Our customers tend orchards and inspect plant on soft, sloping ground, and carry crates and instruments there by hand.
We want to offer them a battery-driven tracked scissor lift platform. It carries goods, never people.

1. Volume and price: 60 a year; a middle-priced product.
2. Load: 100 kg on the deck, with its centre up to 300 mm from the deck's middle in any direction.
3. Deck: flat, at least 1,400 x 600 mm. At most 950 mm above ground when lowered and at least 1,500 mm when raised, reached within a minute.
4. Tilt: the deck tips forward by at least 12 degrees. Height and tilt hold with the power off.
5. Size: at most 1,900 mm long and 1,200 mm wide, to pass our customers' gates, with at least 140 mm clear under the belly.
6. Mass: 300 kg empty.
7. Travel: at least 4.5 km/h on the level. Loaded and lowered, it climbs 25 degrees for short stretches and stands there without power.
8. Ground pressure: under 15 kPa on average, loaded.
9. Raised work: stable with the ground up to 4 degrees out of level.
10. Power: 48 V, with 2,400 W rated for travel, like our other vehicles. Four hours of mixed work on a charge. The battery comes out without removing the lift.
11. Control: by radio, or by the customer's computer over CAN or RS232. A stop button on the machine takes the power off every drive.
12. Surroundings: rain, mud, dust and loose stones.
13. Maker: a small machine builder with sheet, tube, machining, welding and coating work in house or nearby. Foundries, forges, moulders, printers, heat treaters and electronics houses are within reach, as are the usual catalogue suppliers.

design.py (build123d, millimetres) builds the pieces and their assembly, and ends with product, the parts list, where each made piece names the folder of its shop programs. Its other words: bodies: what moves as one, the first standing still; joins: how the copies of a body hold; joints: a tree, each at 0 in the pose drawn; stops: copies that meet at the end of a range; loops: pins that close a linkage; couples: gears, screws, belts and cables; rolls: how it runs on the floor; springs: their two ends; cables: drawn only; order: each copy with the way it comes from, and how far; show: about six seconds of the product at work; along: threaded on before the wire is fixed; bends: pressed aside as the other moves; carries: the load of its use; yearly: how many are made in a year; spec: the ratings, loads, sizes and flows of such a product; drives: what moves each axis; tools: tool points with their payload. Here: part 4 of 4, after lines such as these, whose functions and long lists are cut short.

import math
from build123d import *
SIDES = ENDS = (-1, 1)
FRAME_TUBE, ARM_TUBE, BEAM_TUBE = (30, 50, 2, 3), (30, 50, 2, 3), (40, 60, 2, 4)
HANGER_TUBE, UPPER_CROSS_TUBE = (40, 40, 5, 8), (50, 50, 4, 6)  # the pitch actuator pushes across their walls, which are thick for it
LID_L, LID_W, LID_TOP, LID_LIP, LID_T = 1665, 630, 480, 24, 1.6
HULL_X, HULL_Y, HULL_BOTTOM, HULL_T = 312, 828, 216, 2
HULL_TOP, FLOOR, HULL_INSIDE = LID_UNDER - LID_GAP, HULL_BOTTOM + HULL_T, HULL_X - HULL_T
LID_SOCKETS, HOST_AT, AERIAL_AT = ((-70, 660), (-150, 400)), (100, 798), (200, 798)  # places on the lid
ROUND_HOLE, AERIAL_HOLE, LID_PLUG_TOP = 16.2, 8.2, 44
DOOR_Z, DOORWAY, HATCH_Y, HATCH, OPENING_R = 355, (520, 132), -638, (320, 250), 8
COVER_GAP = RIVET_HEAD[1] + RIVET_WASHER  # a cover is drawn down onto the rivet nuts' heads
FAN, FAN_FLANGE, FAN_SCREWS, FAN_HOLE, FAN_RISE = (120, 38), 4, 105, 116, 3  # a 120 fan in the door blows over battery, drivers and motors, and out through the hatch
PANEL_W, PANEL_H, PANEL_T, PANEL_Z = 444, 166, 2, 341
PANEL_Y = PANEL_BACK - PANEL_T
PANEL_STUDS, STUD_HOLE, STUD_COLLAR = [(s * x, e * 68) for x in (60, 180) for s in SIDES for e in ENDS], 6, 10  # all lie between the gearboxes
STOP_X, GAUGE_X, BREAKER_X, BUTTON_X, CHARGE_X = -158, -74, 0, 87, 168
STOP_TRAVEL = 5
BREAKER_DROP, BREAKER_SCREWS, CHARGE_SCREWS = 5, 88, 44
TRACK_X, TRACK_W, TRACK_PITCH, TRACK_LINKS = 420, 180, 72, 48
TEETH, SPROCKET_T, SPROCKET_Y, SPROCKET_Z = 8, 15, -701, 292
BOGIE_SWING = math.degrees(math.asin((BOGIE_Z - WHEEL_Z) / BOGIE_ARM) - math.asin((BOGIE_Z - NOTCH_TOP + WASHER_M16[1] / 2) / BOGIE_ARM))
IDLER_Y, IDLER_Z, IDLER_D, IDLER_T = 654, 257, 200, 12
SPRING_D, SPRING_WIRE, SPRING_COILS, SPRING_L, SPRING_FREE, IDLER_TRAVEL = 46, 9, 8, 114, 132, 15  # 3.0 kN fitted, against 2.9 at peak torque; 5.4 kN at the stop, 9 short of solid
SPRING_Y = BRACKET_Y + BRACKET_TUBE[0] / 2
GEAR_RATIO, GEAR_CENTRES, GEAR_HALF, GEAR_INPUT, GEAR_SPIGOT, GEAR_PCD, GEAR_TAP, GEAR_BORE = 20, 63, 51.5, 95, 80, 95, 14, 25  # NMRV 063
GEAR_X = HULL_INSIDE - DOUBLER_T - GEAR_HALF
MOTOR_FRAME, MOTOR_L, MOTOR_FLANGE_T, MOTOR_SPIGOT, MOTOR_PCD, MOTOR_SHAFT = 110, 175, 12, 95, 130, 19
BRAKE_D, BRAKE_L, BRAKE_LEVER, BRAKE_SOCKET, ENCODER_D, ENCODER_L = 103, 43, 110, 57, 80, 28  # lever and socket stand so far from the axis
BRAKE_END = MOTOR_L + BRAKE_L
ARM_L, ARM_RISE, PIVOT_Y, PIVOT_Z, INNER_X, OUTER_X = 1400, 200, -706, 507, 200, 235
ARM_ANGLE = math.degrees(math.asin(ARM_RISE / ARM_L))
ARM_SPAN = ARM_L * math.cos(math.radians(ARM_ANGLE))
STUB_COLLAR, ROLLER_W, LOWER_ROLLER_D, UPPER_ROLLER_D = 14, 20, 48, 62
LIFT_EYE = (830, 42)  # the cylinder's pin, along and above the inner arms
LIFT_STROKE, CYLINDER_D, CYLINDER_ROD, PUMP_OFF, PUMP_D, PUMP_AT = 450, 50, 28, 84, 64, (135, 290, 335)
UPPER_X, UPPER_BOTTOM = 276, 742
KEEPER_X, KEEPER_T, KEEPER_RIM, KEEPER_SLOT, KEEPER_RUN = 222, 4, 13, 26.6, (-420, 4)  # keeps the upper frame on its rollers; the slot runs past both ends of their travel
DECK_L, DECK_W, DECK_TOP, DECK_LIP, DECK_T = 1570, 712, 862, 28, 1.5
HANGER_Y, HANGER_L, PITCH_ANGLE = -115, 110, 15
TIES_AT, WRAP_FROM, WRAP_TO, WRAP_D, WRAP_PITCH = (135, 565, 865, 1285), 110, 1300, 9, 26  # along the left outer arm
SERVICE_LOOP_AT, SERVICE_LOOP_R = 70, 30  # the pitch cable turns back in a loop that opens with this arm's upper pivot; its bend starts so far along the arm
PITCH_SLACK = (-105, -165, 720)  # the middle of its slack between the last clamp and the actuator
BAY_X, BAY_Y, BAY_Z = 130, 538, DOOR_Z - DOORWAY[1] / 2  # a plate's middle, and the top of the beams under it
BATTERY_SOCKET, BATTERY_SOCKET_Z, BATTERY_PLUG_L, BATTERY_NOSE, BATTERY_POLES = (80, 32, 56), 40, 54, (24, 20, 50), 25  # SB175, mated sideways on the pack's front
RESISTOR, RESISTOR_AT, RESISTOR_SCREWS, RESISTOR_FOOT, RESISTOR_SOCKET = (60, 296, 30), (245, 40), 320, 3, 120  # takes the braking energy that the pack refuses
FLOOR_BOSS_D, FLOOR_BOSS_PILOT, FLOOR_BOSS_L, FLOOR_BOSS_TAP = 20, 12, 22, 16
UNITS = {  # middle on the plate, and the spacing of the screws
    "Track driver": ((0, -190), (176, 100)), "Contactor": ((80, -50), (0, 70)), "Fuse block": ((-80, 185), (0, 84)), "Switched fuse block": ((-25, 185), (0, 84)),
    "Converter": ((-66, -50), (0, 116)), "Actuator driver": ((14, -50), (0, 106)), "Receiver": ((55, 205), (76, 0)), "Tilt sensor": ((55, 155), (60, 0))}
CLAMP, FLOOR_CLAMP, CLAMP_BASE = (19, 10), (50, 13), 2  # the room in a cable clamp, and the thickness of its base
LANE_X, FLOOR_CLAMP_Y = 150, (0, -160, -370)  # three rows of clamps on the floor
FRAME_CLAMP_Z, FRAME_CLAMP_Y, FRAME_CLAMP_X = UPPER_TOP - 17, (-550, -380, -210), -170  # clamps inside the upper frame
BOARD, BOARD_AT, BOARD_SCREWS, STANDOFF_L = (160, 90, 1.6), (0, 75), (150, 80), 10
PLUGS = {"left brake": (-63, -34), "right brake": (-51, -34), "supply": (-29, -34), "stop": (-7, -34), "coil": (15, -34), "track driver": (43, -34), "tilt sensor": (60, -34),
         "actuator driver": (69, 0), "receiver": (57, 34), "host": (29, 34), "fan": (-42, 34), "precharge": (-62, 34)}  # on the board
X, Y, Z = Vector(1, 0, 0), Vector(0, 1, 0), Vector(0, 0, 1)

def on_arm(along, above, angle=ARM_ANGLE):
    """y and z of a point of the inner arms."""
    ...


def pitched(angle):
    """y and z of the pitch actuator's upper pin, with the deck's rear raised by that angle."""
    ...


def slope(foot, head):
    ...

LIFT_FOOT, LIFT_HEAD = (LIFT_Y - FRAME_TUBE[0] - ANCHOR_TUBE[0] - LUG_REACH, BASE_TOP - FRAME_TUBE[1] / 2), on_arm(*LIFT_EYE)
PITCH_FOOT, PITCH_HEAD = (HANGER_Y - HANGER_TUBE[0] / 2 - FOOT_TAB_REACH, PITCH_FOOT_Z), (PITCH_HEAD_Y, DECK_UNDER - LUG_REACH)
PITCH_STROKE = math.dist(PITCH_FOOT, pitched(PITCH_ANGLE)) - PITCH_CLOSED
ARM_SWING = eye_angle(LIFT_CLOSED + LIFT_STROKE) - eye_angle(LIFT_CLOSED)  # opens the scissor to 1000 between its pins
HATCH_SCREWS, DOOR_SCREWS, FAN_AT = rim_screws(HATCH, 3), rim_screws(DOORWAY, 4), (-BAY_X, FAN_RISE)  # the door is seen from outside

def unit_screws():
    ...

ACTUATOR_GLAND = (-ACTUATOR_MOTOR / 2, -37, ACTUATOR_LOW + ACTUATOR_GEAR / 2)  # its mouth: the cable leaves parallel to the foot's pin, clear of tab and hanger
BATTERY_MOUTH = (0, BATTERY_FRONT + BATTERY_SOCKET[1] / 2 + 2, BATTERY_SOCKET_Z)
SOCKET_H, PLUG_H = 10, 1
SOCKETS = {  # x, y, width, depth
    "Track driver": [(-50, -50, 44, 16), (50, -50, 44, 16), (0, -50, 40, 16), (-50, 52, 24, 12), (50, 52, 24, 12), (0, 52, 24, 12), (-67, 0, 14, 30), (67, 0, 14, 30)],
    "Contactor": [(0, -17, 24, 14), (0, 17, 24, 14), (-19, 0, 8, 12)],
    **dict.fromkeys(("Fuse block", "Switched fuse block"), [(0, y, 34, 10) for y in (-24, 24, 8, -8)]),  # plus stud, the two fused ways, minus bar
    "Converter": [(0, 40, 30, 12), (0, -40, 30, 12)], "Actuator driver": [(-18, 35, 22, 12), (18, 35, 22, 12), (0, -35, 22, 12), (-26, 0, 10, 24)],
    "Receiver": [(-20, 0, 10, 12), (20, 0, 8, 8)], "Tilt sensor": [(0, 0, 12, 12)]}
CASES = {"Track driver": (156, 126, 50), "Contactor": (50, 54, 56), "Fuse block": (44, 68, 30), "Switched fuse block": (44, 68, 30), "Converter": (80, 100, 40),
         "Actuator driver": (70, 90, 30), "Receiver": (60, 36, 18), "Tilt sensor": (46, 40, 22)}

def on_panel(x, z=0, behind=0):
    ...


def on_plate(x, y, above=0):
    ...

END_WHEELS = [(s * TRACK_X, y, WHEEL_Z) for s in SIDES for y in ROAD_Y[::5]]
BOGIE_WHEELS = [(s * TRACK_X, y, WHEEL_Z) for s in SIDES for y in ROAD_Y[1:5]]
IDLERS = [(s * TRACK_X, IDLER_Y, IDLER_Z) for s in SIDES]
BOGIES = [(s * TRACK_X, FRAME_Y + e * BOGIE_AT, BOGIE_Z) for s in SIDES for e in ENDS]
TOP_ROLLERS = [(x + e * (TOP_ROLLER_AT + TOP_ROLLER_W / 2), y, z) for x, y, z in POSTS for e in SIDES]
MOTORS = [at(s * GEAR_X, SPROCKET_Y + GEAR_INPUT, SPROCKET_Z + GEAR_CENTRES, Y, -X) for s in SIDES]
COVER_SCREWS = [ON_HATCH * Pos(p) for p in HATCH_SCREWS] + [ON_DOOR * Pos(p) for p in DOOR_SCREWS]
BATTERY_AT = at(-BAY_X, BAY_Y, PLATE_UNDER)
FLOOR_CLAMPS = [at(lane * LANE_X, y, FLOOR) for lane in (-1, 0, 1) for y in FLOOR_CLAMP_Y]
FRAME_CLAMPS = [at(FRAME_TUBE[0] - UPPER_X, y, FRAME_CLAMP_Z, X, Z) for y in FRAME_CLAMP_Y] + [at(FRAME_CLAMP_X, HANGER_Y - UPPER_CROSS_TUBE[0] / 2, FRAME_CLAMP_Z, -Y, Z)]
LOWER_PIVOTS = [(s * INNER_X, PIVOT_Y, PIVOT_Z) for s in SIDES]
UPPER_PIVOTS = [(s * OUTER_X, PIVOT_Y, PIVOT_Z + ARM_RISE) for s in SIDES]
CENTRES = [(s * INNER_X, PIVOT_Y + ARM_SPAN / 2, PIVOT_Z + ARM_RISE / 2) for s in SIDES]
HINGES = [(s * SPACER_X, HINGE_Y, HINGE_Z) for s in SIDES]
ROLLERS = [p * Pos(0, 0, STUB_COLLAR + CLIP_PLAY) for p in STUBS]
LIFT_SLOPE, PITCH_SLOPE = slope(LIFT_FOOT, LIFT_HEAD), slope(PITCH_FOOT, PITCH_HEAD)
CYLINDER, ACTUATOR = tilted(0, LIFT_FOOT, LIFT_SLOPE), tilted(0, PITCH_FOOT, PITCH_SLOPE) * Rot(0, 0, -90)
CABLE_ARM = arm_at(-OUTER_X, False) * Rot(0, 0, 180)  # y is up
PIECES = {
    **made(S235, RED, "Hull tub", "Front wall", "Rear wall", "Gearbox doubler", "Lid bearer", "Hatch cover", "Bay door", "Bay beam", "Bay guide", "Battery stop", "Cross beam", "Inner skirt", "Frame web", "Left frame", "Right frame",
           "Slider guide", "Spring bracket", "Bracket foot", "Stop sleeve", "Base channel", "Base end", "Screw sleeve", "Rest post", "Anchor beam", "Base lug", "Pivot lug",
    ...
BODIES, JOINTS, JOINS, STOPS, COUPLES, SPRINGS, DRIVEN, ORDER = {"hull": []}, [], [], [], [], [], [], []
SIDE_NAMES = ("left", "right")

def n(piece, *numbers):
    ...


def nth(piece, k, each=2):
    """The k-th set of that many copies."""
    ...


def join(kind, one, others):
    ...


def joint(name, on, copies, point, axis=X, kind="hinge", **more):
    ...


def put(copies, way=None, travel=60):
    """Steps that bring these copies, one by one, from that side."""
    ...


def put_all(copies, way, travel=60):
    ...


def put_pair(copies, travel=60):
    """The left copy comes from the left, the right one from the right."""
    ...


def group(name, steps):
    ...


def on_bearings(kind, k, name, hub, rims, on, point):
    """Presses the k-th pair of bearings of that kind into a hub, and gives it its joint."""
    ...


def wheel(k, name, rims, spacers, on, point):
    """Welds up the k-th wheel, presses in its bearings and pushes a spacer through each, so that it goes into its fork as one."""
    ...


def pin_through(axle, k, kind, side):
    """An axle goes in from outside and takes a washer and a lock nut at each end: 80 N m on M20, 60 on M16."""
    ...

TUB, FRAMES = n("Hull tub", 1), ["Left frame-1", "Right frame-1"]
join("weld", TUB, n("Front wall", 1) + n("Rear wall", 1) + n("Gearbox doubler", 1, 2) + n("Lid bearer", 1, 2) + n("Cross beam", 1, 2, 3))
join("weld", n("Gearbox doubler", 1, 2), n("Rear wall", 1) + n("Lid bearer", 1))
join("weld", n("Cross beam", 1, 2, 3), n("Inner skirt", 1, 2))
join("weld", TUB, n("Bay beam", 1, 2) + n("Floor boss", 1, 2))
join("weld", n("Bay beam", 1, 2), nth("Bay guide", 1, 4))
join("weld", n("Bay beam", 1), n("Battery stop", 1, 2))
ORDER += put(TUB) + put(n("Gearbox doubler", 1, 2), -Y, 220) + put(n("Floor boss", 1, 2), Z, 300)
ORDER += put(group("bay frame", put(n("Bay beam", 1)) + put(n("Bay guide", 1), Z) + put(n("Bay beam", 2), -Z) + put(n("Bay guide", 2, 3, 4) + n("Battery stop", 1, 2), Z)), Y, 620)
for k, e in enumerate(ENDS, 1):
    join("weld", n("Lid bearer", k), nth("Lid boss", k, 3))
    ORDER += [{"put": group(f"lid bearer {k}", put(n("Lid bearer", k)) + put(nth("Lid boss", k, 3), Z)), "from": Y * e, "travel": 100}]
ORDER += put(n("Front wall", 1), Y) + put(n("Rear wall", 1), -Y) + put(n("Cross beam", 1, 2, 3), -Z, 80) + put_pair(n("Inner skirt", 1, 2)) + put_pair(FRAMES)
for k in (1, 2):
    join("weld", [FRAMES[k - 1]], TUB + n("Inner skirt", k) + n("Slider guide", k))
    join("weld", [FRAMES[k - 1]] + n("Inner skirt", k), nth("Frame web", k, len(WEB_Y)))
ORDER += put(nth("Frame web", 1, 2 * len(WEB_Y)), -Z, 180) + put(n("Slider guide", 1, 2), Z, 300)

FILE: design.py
ON_COVERS = range(1, len(HATCH_SCREWS) + 1), range(len(HATCH_SCREWS) + 1, len(COVER_SCREWS) + 1)
for numbers, sheet, way in zip(ON_COVERS, (TUB, n("Front wall", 1)), (-Z, Y)):
    join("crimp", n("Rivet nut", *numbers), sheet)
    ORDER += put_all(n("Rivet nut", *numbers), way, 30)
join("crimp", nth("Beam nut", 1, 4), n("Bay beam", 2))
join("glue", nth("Floor clamp", 1, len(FLOOR_CLAMPS)), TUB)
ORDER += put_all(nth("Beam nut", 1, 4) + nth("Floor clamp", 1, len(FLOOR_CLAMPS)), Z, 300) + put(n("Brake resistor", 1), Z - X / 8, 300) + put_all(n("Floor screw", 1, 2), Z, 300)

# The panel goes on while the hull is empty
join("weld", n("Control panel", 1), nth("Panel stud", 1, len(PANEL_STUDS)))
join("glue", n("Panel gasket", 1), n("Control panel", 1))
joint("stop button", "hull", n("Stop head", 1), on_panel(STOP_X).position, Y, "slide", range=[0, STOP_TRAVEL], holds_by=["Stop head-1", "Stop body-1"])
join("snap", n("Gauge case", 1), n("Control panel", 1))
ORDER += put(group("panel", put(n("Control panel", 1)) + put_all(nth("Panel stud", 1, len(PANEL_STUDS)), Y) + put(n("Panel gasket", 1), Y) + put_all(n("Stop body", 1) + n("Stop head", 1), -Y) + put(n("Stop nut", 1) + n("Stop contacts", 1), Y)
                   + put_all(n("Gauge case", 1) + n("Gauge display", 1) + n("Gauge key", 1, 2), -Y)
                   + put_all([f"Breaker{part}-1" for part in ("", " frame", " handle", " flap", " knob")], -Y, 80) + put_all(n("Breaker screw", 1, 2), Y)
                   + put(n("Power button", 1) + n("Charge socket", 1) + n("Socket screw", 1, 2), -Y) + put(n("Thin nut", 1) + n("Socket nut", 1, 2), Y)), -Y, 80)
ORDER += put_all(nth("Panel nut", 1, len(PANEL_STUDS)), Y, 300)

for k, (s, side) in enumerate(zip(SIDES, SIDE_NAMES), 1):
    out, belt = X * s, f"Track-{k}"

    # Drive: the motor turns the worm, the worm wheel is keyed to the shaft, and the shaft to the sprocket's hub.
    turning = [c for piece in ("Gearbox wheel", "Drive shaft", "Shaft spacer", "Sprocket hub", "Sprocket", "End washer", "End bolt") for c in n(piece, k)]
    joint(f"{side} sprocket", "hull", turning + nth("Key", k) + nth("Drive bearing inner", k) + nth("Sprocket screw", k, 4), (s * TRACK_X, SPROCKET_Y, SPROCKET_Z), -X)
    joint(f"{side} motor", "hull", n("Motor rotor", k) + n("Gearbox worm", k), MOTORS[k - 1].position, Y)
    COUPLES.append({"follows": f"{side} motor", "drive": f"{side} sprocket", "ratio": GEAR_RATIO, "between": [f"Gearbox worm-{k}", f"Gearbox wheel-{k}"], "unit": True})
    DRIVEN.append({"joint": f"{side} sprocket", "by": [f"Motor stator-{k}", f"Motor rotor-{k}"], "rated": 62, "peak": 150, "speed": 3000 * 6 / GEAR_RATIO, "brake": True})
    join("press", n("Bearing housing", k), n("Shaft seal", k))
    join("press", n("Drive shaft", k), nth("Drive bearing inner", k))
    geared = group(f"{side} gear motor", [{"put": n("Gearbox housing", k) + n("Gearbox wheel", k) + n("Gearbox worm", k)}]
                   + put_all(n("Motor stator", k) + n("Motor rotor", k) + n("Motor brake", k) + n("Motor encoder", k), Y) + put_all(nth("Motor screw", k, 4), Y, 260))
    ORDER += [{"put": geared, "path": [out * -10, Z * 20, out * -90, Y * 80, Z * 300]}]
    rings = [n("Drive bearing outer", j) + n("Drive bearing inner", j) for j in (2 * k - 1, 2 * k)]
    spindle = group(f"{side} spindle", put(n("Drive shaft", k)) + put_all(rings[0], out, 130) + put(n("Shaft spacer", k) + n("Housing spacer", k), out, 110) + put_all(rings[1], out, 80) + put(nth("Key", k), Y, 30))
    housed = group(f"{side} bearing unit", put(n("Bearing housing", k)) + put(spindle, -out, 140) + put(n("Bore circlip", k), -out, 90) + put(n("Shaft seal", k), out))
    ORDER += put(housed, out, 100) + put_all(nth("Housing screw", k, 4), out, 110) + put(n("Sprocket hub", k) + n("Sprocket", k), out, 70)
    ORDER += put_all(nth("Sprocket screw", k, 4), out, 40) + put(n("End washer", k) + n("End bolt", k), out, 40)

    # Tensioner: the spring pushes the fork forward, as far as the rear nut lets it. The range is the sprung travel;
    # the nuts also set the idler from 11 further back to 30 further forward
    fork, slide = n("Fork plate", k), f"{side} tensioner"
    join("weld", fork, nth("Fork cheek", k) + n("Slider", k))
    join("weld", n("Slider", k), n("Slider end", k))
    join("weld", n("Spring bracket", k), n("Bracket foot", k) + n("Stop sleeve", k))  # the sleeve by TIG inside its bore, so that no bead lies under the spring
    sliding = [c for piece in ("Fork plate", "Slider", "Slider end", "Tension rod", "Jam nut", "Tension nut", "Rod lock nut", "Tension washer", "Spring seat") for c in n(piece, k)]
    joint(slide, "hull", sliding + nth("Fork cheek", k) + n("Bogie axle", 8 + k) + nth("Bogie washer", 8 + k) + nth("Bogie nut", 8 + k),
          IDLERS[k - 1], Y, "slide", range=[-IDLER_TRAVEL, 0])
    STOPS += [{"joint": slide, "at": 0, "between": [f"Tension washer-{k}", f"Spring bracket-{k}"]}, {"joint": slide, "at": -IDLER_TRAVEL, "between": [f"Spring seat-{k}", f"Stop sleeve-{k}"]}]
    SPRINGS.append({"copy": f"Track spring-{k}", "from": ["hull", (s * TRACK_X, SPRING_Y, IDLER_Z)], "to": [slide, (s * TRACK_X, SPRING_Y + SPRING_L, IDLER_Z)]})
    idler = wheel(12 + k, f"{side} idler", n("Idler disc", k), nth("Idler spacer", k), slide, IDLERS[k - 1])
    COUPLES.append({"follows": f"{side} idler", "drive": f"{side} sprocket", "between": [f"Idler disc-{k}", f"Sprocket-{k}"], "belt": belt})
    forked = group(f"{side} fork", put(fork) + put(nth("Fork cheek", k), Y) + put(n("Slider", k) + n("Slider end", k), -Y) + put(idler, Y, 130)
                   + pin_through(n("Bogie axle", 8 + k), 8 + k, "Bogie", s) + put(n("Tension rod", k), -Y) + put(n("Jam nut", k), -Y, 320))
    ORDER += put(forked, Y, 600) + put(n("Tension nut", k) + n("Spring seat", k) + n("Track spring", k), -Y, 290)
    ORDER += put(group(f"{side} spring bracket", put(n("Bracket foot", k)) + put(n("Spring bracket", k), Z) + put(n("Stop sleeve", k), Y)), -Y, 240)
    ORDER += put(n("Tension washer", k) + n("Rod lock nut", k), -Y, 120)

    join("weld", n("Roller post", k), n("Post foot", k) + n("Roller stub", k))
    steps = put(n("Post foot", k)) + put(n("Roller post", k), Z) + put(n("Roller stub", k), out, 130)
    for j, e in zip((2 * k - 1, 2 * k), SIDES):
        name = f"{side} top roller {2 - j % 2}"
        left, right = on_bearings("Roller", j, name, n("Top roller", j), [], "hull", TOP_ROLLERS[j - 1])
        steps += put(group(name, put(n("Top roller", j)) + left + put(n("Roller spacer", j), X) + right) + n("Roller nut", j), X * e, 70)
        COUPLES.append({"follows": name, "drive": f"{side} sprocket", "between": [f"Top roller-{j}", f"Sprocket-{k}"], "belt": belt})
    ORDER += put(group(f"{side} roller post", steps), Z, 300)
    ORDER += put_all(nth("Foot washer", k, 6), Z, 300) + put_all(nth("Foot screw", k, 6), Z, 300) + put_all(nth("Foot nut", k, 6), -Z, 180)

    # Road wheels: a fixed one at each end, and two bogies that rock until a washer meets the skirt.
    for j, end in zip((2 * k - 1, 2 * k), ("rear", "front")):
        name, bogie = f"{side} {end} wheel", f"{side} {end} bogie"
        ORDER += put(wheel(j, name, nth("Wheel dish", j), nth("End wheel spacer", j), "hull", END_WHEELS[j - 1]), -Z, 130)
        ORDER += pin_through(n("Frame axle", j), j, "Frame", s)
        COUPLES.append({"follows": name, "drive": f"{side} sprocket", "between": [f"Wheel dish-{2 * j}", f"Sprocket-{k}"], "belt": belt})
        join("weld", n("Bogie tube", j), nth("Rocker", j))  # from between the rockers, whose outer faces stay flat
        join("press", n("Bogie tube", j), nth("Bogie bush", j))
        joint(bogie, "hull", n("Bogie tube", j) + nth("Rocker", j) + nth("Bogie bush", j) + nth("Bogie axle", j) + nth("Bogie washer", j, 4) + nth("Bogie nut", j, 4),
              BOGIES[j - 1], range=[-BOGIE_SWING, BOGIE_SWING])
        steps = put(n("Bogie tube", j)) + put_pair(nth("Rocker", j)) + put_pair(nth("Bogie bush", j)) + put(n("Bogie sleeve", j), out, 160)
        for i, e in zip((2 * j - 1, 2 * j), ENDS):
            name = f"{bogie} wheel {2 - i % 2}"
            steps += put(wheel(4 + i, name, nth("Wheel dish", 4 + i), nth("Bogie spacer", i), bogie, BOGIE_WHEELS[i - 1]), -Z, 130)
            steps += pin_through(n("Bogie axle", i), i, "Bogie", s)
            COUPLES.append({"follows": name, "drive": f"{side} sprocket", "between": [f"Wheel dish-{8 + 2 * i}", f"Sprocket-{k}"], "belt": belt})
            STOPS.append({"joint": bogie, "at": e * BOGIE_SWING, "between": [f"Bogie washer-{2 * i - (s < 0)}", FRAMES[k - 1]]})
        ORDER += put(group(bogie, steps), -Z, 150) + pin_through(n("Frame axle", 4 + j), 4 + j, "Frame", s)
    ORDER += [{"put": [belt], "in_place": "wound"}]  # an endless belt, levered over the wheels with the idler drawn back

# Electronics, battery, covers and lid
ELECTRONICS = group("electronics", put(n("Electronics plate", 1) + [f"{name}-1" for name in UNITS], Z) + put_all(nth("Unit screw", 1, len(unit_screws())), Z, 90)
                    + put_all(nth("Standoff", 1, 4), Z, 90) + put(n("Controller board", 1), Z, 90) + put_all(nth("Board screw", 1, 4), Z, 90))
ORDER += put(ELECTRONICS + n("Battery", 1), Y, 620) + put_all(nth("Bay screw", 1, 4), Z, 200) + [{"put": n("Battery plug", 1), "path": [X * 30, Y * 80]}]
join("snap", n("Battery plug", 1), n("Battery", 1))
join("glue", n("Hatch seal", 1), n("Hatch cover", 1))
join("glue", n("Door seal", 1), n("Bay door", 1))
HATCH_COVER = group("hatch cover", put(n("Hatch cover", 1)) + put(n("Vent", 1), -Z) + put_all(nth("Vent screw", 1, 4), -Z) + put_all(nth("Vent nut", 1, 4), Z) + put(n("Hatch seal", 1), Z))
BAY_DOOR = group("bay door", put(n("Bay door", 1)) + put(n("Vent", 2), Y) + put_all(nth("Fan screw", 1, 4), Y) + put(n("Fan", 1), -Y) + put_all(nth("Vent nut", 2, 4), -Y) + put(n("Door seal", 1), -Y))
for closure, numbers, way in zip((HATCH_COVER, BAY_DOOR), ON_COVERS, (-Z, Y)):
    ORDER += put(closure, way, 80) + put_all(n("Hatch screw", *numbers), way, 30)
join("glue", n("Lid seal", 1), n("Lid", 1))
ORDER += put(group("lid", put(n("Lid", 1)) + put(n("Lid socket", 1, 2) + n("Host socket", 1) + n("Aerial", 1), Z) + put(n("Thin nut", 2, 3, 4) + n("Aerial nut", 1) + n("Lid seal", 1), -Z)), Z)
ORDER += put(n("Lid plug", 1, 2), Z)

# Lift
join("weld", n("Base channel", 1, 2), n("Base end", 1, 2))
join("weld", n("Base end", 1), nth("Screw sleeve", 1, 3) + n("Rest post", 1, 2) + nth("Base lug", 1, 4))
join("weld", n("Base end", 2), nth("Screw sleeve", 2, 3) + n("Rest post", 3, 4) + n("Anchor beam", 1))
join("weld", n("Anchor beam", 1), n("Pivot lug", 1, 2))
BASE = group("lift base", put(n("Base channel", 1)) + put(n("Base end", 1), -Y) + put(n("Base end", 2), Y) + put(n("Base channel", 2), X) + put(nth("Screw sleeve", 1, 6), -Z)
             + put(nth("Base lug", 1, 4) + n("Anchor beam", 1) + n("Pivot lug", 1, 2) + nth("Rest post", 1, 4), Z))
for k in (1, 2):
    join("weld", n("Scissor arm", k), n("Arm eye", k) + n("Pivot boss", k) + n("Scissor stub", 2 + k) + n("Thrust tube", 1) + n("Inner tie", 1))
    join("weld", n("Scissor arm", 2 + k), n("Arm eye", 2 + k) + n("Pin boss", k) + n("Scissor stub", k))
    join("weld", n("Upper side", k), n("Upper end", 1, 2) + n("Upper cross", 1) + n("Upper rail", k) + n("Lug plate", k))
    join("weld", n("Upper rail", k), nth("Keeper tab", k))
    join("weld", n("Lug plate", k), nth("Pivot lug", 1 + k))
    join("weld", n("Deck bearer", k), n("Hinge block", k) + nth("Deck rib", 1, 3) + n("Pitch rib", 1))
    join("weld", n("Deck bearer", k, 2 + k), nth("Deck outrigger", k, 3))
    join("press", n("Hinge block", k), nth("Pivot bush", 6 + k))
for k, boss in enumerate(n("Arm eye", 1, 2) + n("Pivot boss", 1, 2) + n("Arm eye", 3, 4), 1):
    join("press", [boss], nth("Pivot bush", k))
join("weld", n("Thrust tube", 1), n("Thrust doubler", 1))
join("weld", n("Thrust tube", 1) + n("Thrust doubler", 1), n("Thrust lug", 1, 2))
join("weld", n("Upper end", 1), n("Deck spacer", 1, 2) + n("Middle spacer", 1))
join("weld", n("Upper end", 2), n("Pivot lug", 7, 8, 9, 10))
join("weld", n("Hanger", 1), n("Upper cross", 1) + n("Foot tab", 1))
join("weld", n("Deck", 1), nth("Deck bearer", 1, 4) + n("Pitch rib", 1))
join("weld", n("Pitch rib", 1), n("Head tab", 1))
*SIDE_CLAMPS, CROSS_CLAMP = UPPER_CLAMPS = nth("Cable clamp", 1, len(FRAME_CLAMPS))
join("glue", SIDE_CLAMPS, n("Upper side", 1))
join("glue", [CROSS_CLAMP], n("Upper cross", 1))
join("tie", nth("Cable tie", 1, 4), n("Scissor arm", 3) + n("Spiral wrap", 1))

joint("inner arms", "hull", n("Scissor arm", 1, 2) + n("Arm eye", 1, 2) + n("Pivot boss", 1, 2) + nth("Pivot bush", 1, 8) + n("Scissor stub", 3, 4) + n("Thrust tube", 1) + n("Thrust lug", 1, 2)
      + n("Thrust doubler", 1) + n("Inner tie", 1) + n("Pivot pin", 6) + n("Circlip", 6, 13, 14), LOWER_PIVOTS[0], range=[0, ARM_SWING])
joint("outer arms", "inner arms", n("Scissor arm", 3, 4) + n("Arm eye", 3, 4) + nth("Pivot bush", 3, 4) + n("Pin boss", 1, 2) + n("Scissor stub", 1, 2)
      + n("Centre pin", 1, 2) + n("Circlip", 9, 10, 11, 12) + n("Spiral wrap", 1) + nth("Cable tie", 1, 4), CENTRES[0], -X, range=[0, 2 * ARM_SWING])
joint("upper frame", "outer arms", [c for piece in ("Upper side", "Upper end", "Upper rail", "Keeper", "Lug plate", "Deck spacer") for c in n(piece, 1, 2)] + n("Upper cross", 1) + n("Hanger", 1)
      + n("Middle spacer", 1) + n("Pivot lug", *range(3, 11)) + n("Pivot pin", 3, 4) + n("Hinge pin", 1, 2) + n("Circlip", 3, 4, 7, 8) + n("Foot tab", 1) + n("Foot pin", 1) + n("Small circlip", 1)
      + nth("Keeper tab", 1, 4) + nth("Keeper screw", 1, 4) + UPPER_CLAMPS,
      UPPER_PIVOTS[0], range=[0, ARM_SWING])
joint("deck", "upper frame", n("Deck", 1) + nth("Deck bearer", 1, 4) + nth("Deck rib", 1, 3) + n("Pitch rib", 1) + nth("Deck outrigger", 1, 6) + n("Hinge block", 1, 2) + nth("Pivot bush", 4, 4) + n("Head tab", 1) + n("Head pin", 1)
      + n("Small circlip", 2), HINGES[0], -X, range=[0, PITCH_ANGLE])
joint("cylinder", "hull", n("Cylinder barrel", 1) + n("Cylinder motor", 1) + n("Cylinder band", 1), (0, *LIFT_FOOT), -X, range=[0, slope(LIFT_FOOT, on_arm(*LIFT_EYE, ARM_ANGLE + ARM_SWING)) - LIFT_SLOPE])
joint("lift", "cylinder", n("Cylinder rod", 1), (0, *LIFT_HEAD), Plane(CYLINDER).z_dir, "slide", range=[0, LIFT_STROKE])
joint("actuator", "upper frame", n("Actuator housing", 1) + n("Actuator motor", 1), (0, *PITCH_FOOT), -X, range=[0, slope(PITCH_FOOT, pitched(PITCH_ANGLE)) - PITCH_SLOPE])
joint("pitch", "actuator", n("Actuator rod", 1), (0, *PITCH_HEAD), Plane(ACTUATOR).z_dir, "slide", range=[0, PITCH_STROKE])
DRIVEN += [{"joint": "lift", "by": ["Cylinder barrel-1", "Cylinder rod-1"], "rated": 8000, "peak": 8000, "speed": 10, "brake": True},
           {"joint": "pitch", "by": ["Actuator housing-1", "Actuator rod-1"], "rated": 6000, "peak": 6000, "speed": 5, "brake": True}]
STOPS += [{"joint": "lift", "at": 0, "between": ["Upper end-1", "Rest post-1"]}, {"joint": "pitch", "at": 0, "between": ["Deck bearer-1", "Deck spacer-1"]}]
LOOPS = [{"between": ["lift", "inner arms"], "at": (0, *LIFT_HEAD), "axis": X}, {"between": ["pitch", "deck"], "at": (0, *PITCH_HEAD), "axis": X},
         {"between": ["hull", "left lower roller"], "type": "slot", "along": Y, "at": (ROLLERS[0] * Pos(0, 0, ROLLER_W / 2)).position, "axis": X},
         {"between": ["upper frame", "inner arms"], "type": "slot", "along": Y, "at": (-KEEPER_X, PIVOT_Y + ARM_SPAN, PIVOT_Z + ARM_RISE), "axis": X}]
ROLLED = []
for k, (copy, on) in enumerate(zip(n("Lower roller", 1, 2) + n("Upper roller", 1, 2), ("outer arms", "outer arms", "inner arms", "inner arms")), 1):
    name = f"{SIDE_NAMES[1 - k % 2]} {copy[:-2].lower()}"
    join("press", [copy], n("Roller bush", k))
    joint(name, on, [copy] + n("Roller bush", k), ROLLERS[k - 1].position)
    ROLLED += group(name, put([copy]) + put(n("Roller bush", k), X))


def pinned(pin, k, way):
    """A pin, and its circlip from the other side."""
    return put(pin, X * -way, 80) + put(n("Circlip", k), X * way, 10)


def bushed(*numbers):
    return [step for k in numbers for step in put_pair(nth("Pivot bush", k), 20)]


INNER = group("inner frame", put(n("Thrust tube", 1)) + put(n("Thrust doubler", 1), Y) + put(n("Thrust lug", 1, 2), Y + Z) + put_pair(n("Scissor arm", 1, 2)) + put(n("Inner tie", 1), Z) + put_pair(n("Arm eye", 1, 2))
              + put_pair(n("Pivot boss", 1, 2)) + put_pair(n("Scissor stub", 3, 4)) + bushed(1, 2, 3, 4) + put_pair(n("Keeper", 1, 2)) + put_pair(ROLLED[2:]) + put_pair(n("Circlip", 13, 14), 10))
UPPER = group("upper frame", put(n("Upper side", 1)) + put(n("Upper end", 1), -Y) + put(n("Upper end", 2), Y) + put(n("Upper cross", 1), Z) + put(n("Upper side", 2), X)
              + put(n("Upper rail", 1, 2) + n("Lug plate", 1, 2) + n("Pivot lug", 3, 4, 5, 6) + n("Hanger", 1) + nth("Keeper tab", 1, 4), -Z) + put(n("Foot tab", 1), -Y)
              + put(n("Deck spacer", 1, 2) + n("Middle spacer", 1) + n("Pivot lug", 7, 8, 9, 10), Z) + put(SIDE_CLAMPS, X, 20) + put([CROSS_CLAMP], -Y, 20))
DECK = group("deck", put(n("Deck", 1)) + put(nth("Deck bearer", 1, 4) + nth("Deck rib", 1, 3) + n("Pitch rib", 1) + nth("Deck outrigger", 1, 6) + n("Hinge block", 1, 2) + n("Head tab", 1), -Z) + bushed(7, 8)
             + put_all([f"Actuator {part}-1" for part in ("housing", "motor", "rod")], -Z, 100) + put(n("Head pin", 1), -X) + put(n("Small circlip", 2), X, 10))  # pinned while the deck lies open on the bench
ORDER += put(BASE, Z) + put_all(nth("Lift screw", 1, 6), Z, 90)
for k, (s, side) in enumerate(zip(SIDES, SIDE_NAMES), 1):  # each outer arm enters its channel from the middle
    outer = group(f"{side} outer arm", put(n("Scissor arm", 2 + k)) + put(n("Arm eye", 2 + k) + n("Pin boss", k) + n("Scissor stub", k), X * s) + bushed(4 + k)
                  + put(ROLLED[k - 1:k], X * s) + put(n("Circlip", 10 + k), X * s, 10))
    ORDER += [{"put": outer, "path": [X * -s * 45, Z * 300]}]
ORDER += put_all([f"Cylinder {part}-1" for part in ("barrel", "motor", "band", "rod")], Z, 300) + pinned(n("Pivot pin", 5), 5, -1) + [{"put": INNER, "path": [Y * -15, Z * 300]}]
ORDER += pinned(n("Pivot pin", 1), 1, -1) + pinned(n("Pivot pin", 2), 2, 1) + pinned(n("Centre pin", 1), 9, 1) + pinned(n("Centre pin", 2), 10, -1)
ORDER += pinned(n("Pivot pin", 6), 6, -1)
ORDER += [{"put": [copy], "in_place": how} for copy, how in [("Spiral wrap-1", "wound"), *[(tie, "tied") for tie in nth("Cable tie", 1, 4)]]]
ORDER += put(UPPER, Z, 150) + pinned(n("Pivot pin", 3), 3, 1) + pinned(n("Pivot pin", 4), 4, -1) + put_all(nth("Keeper screw", 1), X, 30) + put_all(nth("Keeper screw", 2), -X, 30)
ORDER += put(DECK, Z, 250) + put_pair(n("Hinge pin", 1, 2), 240) + put(n("Circlip", 7), X, 10) + put(n("Circlip", 8), -X, 10) + put(n("Foot pin", 1), -X) + put(n("Small circlip", 1), X, 10)


def lead(diameter, finish, *corners):
    """A cable in the hull along these corners, each rounded to four diameters."""
    corners, through = [Vector(p) for p in corners], []
    for k, (a, b) in enumerate(zip(corners, corners[1:])):
        way = (b - a).normalized()
        ends = [a + way * 4 * diameter * (k > 0), b - way * 4 * diameter * (k < len(corners) - 2)]
        through += [["hull", p, way] for p in ends[:1 + ((ends[1] - ends[0]).length > 1)]]
    return {"d": diameter, "finish": finish, "through": through}


def socket(name, k, across=0):
    """The top of a unit's k-th socket."""
    (x, y), (u, v) = UNITS[name][0], SOCKETS[name][k][:2]
    return tuple(on_plate(x + u + across, y + v, CASES[name][2] + SOCKET_H).position)


def plug(name):
    return tuple(on_plate(BOARD_AT[0] + PLUGS[name][0], BOARD_AT[1] + PLUGS[name][1], STANDOFF_L + BOARD[2] + PLUG_H).position)


def bridge(diameter, finish, start, end, z):
    """Up from one socket, across at the height z, and into another."""
    return lead(diameter, finish, start, (*start[:2], z), (*end[:2], z), end)


def to_rear(diameter, finish, start, lane, end, clamps=3):
    """From the corners start off the rear of the bay, through so many floor clamps at the x of lane, and up to a device that faces forward."""
    low, last, bend = FLOOR + CLAMP_BASE + FLOOR_CLAMP[1] / 2, FLOOR_CLAMP_Y[clamps - 1], 4 * diameter + 15
    return lead(diameter, finish, *start, (start[-1][0], DROP_Y, start[-1][2]), (lane, FLOOR_CLAMP_Y[0] + bend, low), (lane, last - bend, low), (end[0], end[1] + bend + 30, end[2]), end)


def raised(start, z):
    return start, (*start[:2], z)


def on_device(x, depth, z=PANEL_Z):
    """The terminals on the back of a panel device."""
    return x, PANEL_Y + depth, z


def on_motor(side, inward, above, along):
    return side * (GEAR_X - inward), SPROCKET_Y + GEAR_INPUT + along, SPROCKET_Z + GEAR_CENTRES + above


def on_outer_arm(along, x=0, above=0):
    return (CABLE_ARM * Pos(-x, (ARM_TUBE[1] + WRAP_D) / 2 + above, along)).position


def on_service_loop(angle):
    """Place and heading of the pitch cable, so far round the bend in which it rises off the arm."""
    c, s = math.cos(math.radians(angle)), math.sin(math.radians(angle))
    return on_outer_arm(SERVICE_LOOP_AT - SERVICE_LOOP_R * s, above=SERVICE_LOOP_R * (1 - c)), UP_ARM * c + Plane(CABLE_ARM).y_dir * s


# Rails, all routes in the hull. The leads of the electronics plate have 600 of slack, tied back, and those of door and lid 250
#   48 V main, battery 50 Ah, 175 A plug, 150 A breaker: 35 mm2 to the contactor and on to the track driver (2 x 30 A rated, 2 x 72 A peak in the motors,
#     130 A at most from the battery). It feeds each motor through 3 x 10 mm2, and reads its Hall sensors, encoder and thermistor through 10 x 0.25 mm2.
#     From 56 V its chopper switches in the brake resistor (25 A, 2 x 4 mm2 and the thermal switch), so that the motors brake with a full or cold pack too.
#   48 V live, from the contactor's battery side to the fuse block. 15 A: the charging socket, 2 x 2.5 mm2. 5 A: through the power button to the gauge
#     and the controller (1.5 A), which switches the fan (0.2 A).
#   48 V behind the stop button's first contact, each switched by the controller: the contactor's coil (0.1 A), the two brakes (0.5 A each, 2 x 0.75 mm2) and the
#     precharge (47 ohm). Stop button, power button, breaker or the pack's protection take the supply off all drives, and the brakes close.
#   48 V switched, from the contactor's load side to the switched fuse block. 15 A: the converter. 3 A: the precharge, on whose lead the controller reads this rail.
#     It closes the contactor at 85 % of the battery's voltage, and keeps the brakes shut if the rail stays up with the contactor off.
#   24 V, converter 20 A: the actuator driver feeds the lift's pump (10 A) and the pitch actuator (cut off at 3 A, 4.5 kN) through the lid's sockets, 2 x 1.5 mm2
#     and three cores for the stroke sensor. Both stop at their own end switches, which are set to the rests, and hold without current.
#   5 V, controller 0.5 A: radio receiver; tilt sensor and track driver on CAN; four inputs of the actuator driver and the two stroke sensors; the stop button's
#     second contact; CAN and RS232 to the host socket. With lift or deck off its rests the tracks are held to 0.3 m/s and 1 m/s2, and past 5 degrees of tilt
#     only lowering is allowed; on slopes over 15 degrees they are held to 0.5 m/s.
PLUS, MINUS, POWER, SIGNAL = "red rubber", "black rubber", "orange rubber", "grey rubber"
BATTERY_LEADS = [(BATTERY_AT * Pos(BATTERY_MOUTH) * Pos(BATTERY_PLUG_L, 0, e * BATTERY_POLES / 2)).position for e in ENDS]
BREAKER_Z, DROP_Y, UNDER_LID, ON_LID = PANEL_Z - BREAKER_DROP, 195, LID_TOP - 12, LID_TOP + LID_PLUG_TOP
FAN_LEAD = (BAY_X, HULL_Y + COVER_GAP - FAN[1], DOOR_Z + FAN_RISE)
CLAMP_OFF = CLAMP_BASE + CLAMP[1] / 2
TRUNK_X, TRUNK_Y, TRUNK_Z = FRAME_TUBE[0] + CLAMP_OFF - UPPER_X, HANGER_Y - UPPER_CROSS_TUBE[0] / 2 - CLAMP_OFF, FRAME_CLAMP_Z  # inside the upper frame
UP_ARM, RAM = -Plane(CABLE_ARM).z_dir, Plane(CYLINDER)
CABLES = [
    # Main current
    *[to_rear(11, finish, (p, (0, p.Y, p.Z)), lane, on_device(s * 10, 50, BREAKER_Z + 26)) for p, s, lane, finish in zip(BATTERY_LEADS, SIDES, (-18, -6), (PLUS, MINUS))],
    to_rear(11, PLUS, raised(socket("Contactor", 1, 5), 410), 6, on_device(-10, 50, BREAKER_Z - 26)),
    to_rear(11, MINUS, raised(socket("Track driver", 2, -10), 402), 18, on_device(10, 50, BREAKER_Z - 26)),
    bridge(11, PLUS, socket("Contactor", 0, -5), socket("Track driver", 2, 10), 408),
    bridge(8, POWER, socket("Track driver", 7), (RESISTOR_AT[0], RESISTOR_AT[1] + RESISTOR_SOCKET, FLOOR + FLOOR_BOSS_L + RESISTOR[2] + SOCKET_H), 390),
    # Motors, encoders and brakes
    *[to_rear(12, POWER, raised(socket("Track driver", k), 406), s * (LANE_X + 17), on_motor(s, 0, 60, MOTOR_L - 5), 2) for k, s in enumerate(SIDES)],
    *[to_rear(6, SIGNAL, raised(socket("Track driver", k), 385), s * (LANE_X + 7), on_motor(s, 0, 0, BRAKE_END + ENCODER_L), 2) for k, s in enumerate(SIDES, 3)],
    *[to_rear(5, MINUS, raised(plug(f"{side} brake"), 378), s * (LANE_X + 1), on_motor(s, BRAKE_SOCKET, 0, BRAKE_END - 3), 2) for side, s in zip(SIDE_NAMES, SIDES)],
    # Fuse blocks
    bridge(5, PLUS, socket("Contactor", 1, -7), socket("Fuse block", 0), 397),
    bridge(5, PLUS, socket("Contactor", 0, 7), socket("Switched fuse block", 0), 390),
    bridge(5, MINUS, socket("Track driver", 6), socket("Fuse block", 3, -10), 383),
    bridge(5, MINUS, socket("Fuse block", 3, 10), socket("Switched fuse block", 3, 10), 358),
    to_rear(5, MINUS, raised(socket("Fuse block", 1, 8), 404), LANE_X - 21, on_device(BUTTON_X + 4, 33)),
    to_rear(8, MINUS, raised(socket("Fuse block", 2, -8), 410), LANE_X - 8, on_device(CHARGE_X, 22)),
    bridge(7, MINUS, socket("Switched fuse block", 1, -8), socket("Converter", 0), 376),
    bridge(4, PLUS, socket("Switched fuse block", 2, 8), plug("precharge"), 366),
    bridge(7, MINUS, socket("Converter", 1), socket("Actuator driver", 2), 376),
    # Controller
    to_rear(5, MINUS, raised(plug("supply"), 372), LANE_X - 15, on_device(BUTTON_X, 33)),
    lead(4, MINUS, on_device(BUTTON_X - 4, 33), on_device(BUTTON_X - 4, 80), on_device(GAUGE_X, 80), on_device(GAUGE_X, 16)),
    to_rear(5, SIGNAL, raised(plug("stop"), 372), 8 - LANE_X, on_device(STOP_X, 47)),
    bridge(4, SIGNAL, plug("coil"), socket("Contactor", 2), 380),
    bridge(5, SIGNAL, plug("track driver"), socket("Track driver", 5), 378),
    bridge(6, SIGNAL, plug("actuator driver"), socket("Actuator driver", 3), 362),
    bridge(4, SIGNAL, plug("receiver"), socket("Receiver", 0), 350),
    bridge(4, SIGNAL, plug("tilt sensor"), socket("Tilt sensor", 0), 346),
    lead(4, MINUS, *raised(plug("fan"), FAN_LEAD[2]), (FAN_LEAD[0], FAN_LEAD[1] - 40, FAN_LEAD[2]), FAN_LEAD),
    # Lid and lift
    bridge(6, SIGNAL, plug("host"), (*HOST_AT, UNDER_LID), 426),
    bridge(3, MINUS, socket("Receiver", 1), (*AERIAL_AT, LID_TOP - 10), 426),
    *[bridge(7, MINUS, socket("Actuator driver", k), (*place, UNDER_LID), 432) for k, place in zip((1, 0), LID_SOCKETS)],
    {"d": 7, "finish": MINUS, "through": [("hull", (*LID_SOCKETS[0], ON_LID), Z),
        ("cylinder", RAM.from_local_coords((-PUMP_OFF, PUMP_D + 16, PUMP_AT[0] - 10)), RAM.z_dir),
        ("cylinder", RAM.from_local_coords((-PUMP_OFF, PUMP_D / 2, PUMP_AT[0] + 40)), -RAM.y_dir)]},
    {"d": 4, "finish": MINUS, "through": [["cylinder", RAM.from_local_coords(point), way] for point, way in (  # from the pump's motor to the end switches and the stroke sensor on the barrel
        ((-PUMP_OFF, PUMP_D / 2, PUMP_AT[1] - 20), RAM.y_dir), ((-PUMP_OFF / 2, PUMP_D, PUMP_AT[1] - 20), X), ((0, CYLINDER_D / 2, PUMP_AT[1] - 20), -RAM.y_dir))]},

    {"d": 6, "finish": PLUS, "through": [("hull", (*LID_SOCKETS[1], ON_LID), Z),
        ("outer arms", on_outer_arm(WRAP_TO - 10, 66, 30), -UP_ARM), ("outer arms", on_outer_arm(WRAP_TO + 34, 33, 18), -X),
        ("outer arms", on_outer_arm(WRAP_TO), UP_ARM), ("outer arms", on_outer_arm(WRAP_FROM), UP_ARM), *[("outer arms", *on_service_loop(angle)) for angle in (0, 60, 120)],
        ("upper frame", (TRUNK_X, FRAME_CLAMP_Y[0], TRUNK_Z), Y), ("upper frame", (TRUNK_X, TRUNK_Y - 30, TRUNK_Z), Y), ("upper frame", (TRUNK_X + 30, TRUNK_Y, TRUNK_Z), X),
        ("upper frame", (FRAME_CLAMP_X, TRUNK_Y, TRUNK_Z), X), ("upper frame", PITCH_SLACK, (X - Y * 2 - Z * 2).normalized()), ("actuator", (ACTUATOR * Pos(ACTUATOR_GLAND)).position, X)]},
]

product = {
    "name": "Tracked scissor lift platform",
    "yearly": 60,
    "pieces": PIECES, "bodies": BODIES, "joins": JOINS, "joints": JOINTS, "stops": STOPS, "loops": LOOPS, "couples": COUPLES, "springs": SPRINGS,
    "bends": [[f"Track-{k}", dish] for k in (1, 2) for dish in nth("Wheel dish", 1 + k, 8)[::2]],
    "drives": DRIVEN, "cables": CABLES, "order": ORDER,
    "tools": [{"on": "Deck-1", "at": (0, 0, DECK_TOP), "payload_kg": 100}],
    "carries": [{"on": ["Deck-1"], "newtons": 1000}],
    "rolls": {"along": Y, "wheels": []},
    "show": [{"move": {"left sprocket": 360, "right sprocket": 360, "roll": TEETH * TRACK_PITCH}, "seconds": 1.5}, {"move": {"lift": LIFT_STROKE}, "seconds": 2}, {"move": {"pitch": PITCH_STROKE}, "seconds": 1},
             {"move": {"pitch": 0}, "seconds": 0.7}, {"move": {"lift": 0}, "seconds": 1.3}],
    "spec": {"grams": 300000, "volts": 48, "watts": 2400, "run_hours": 4},
}
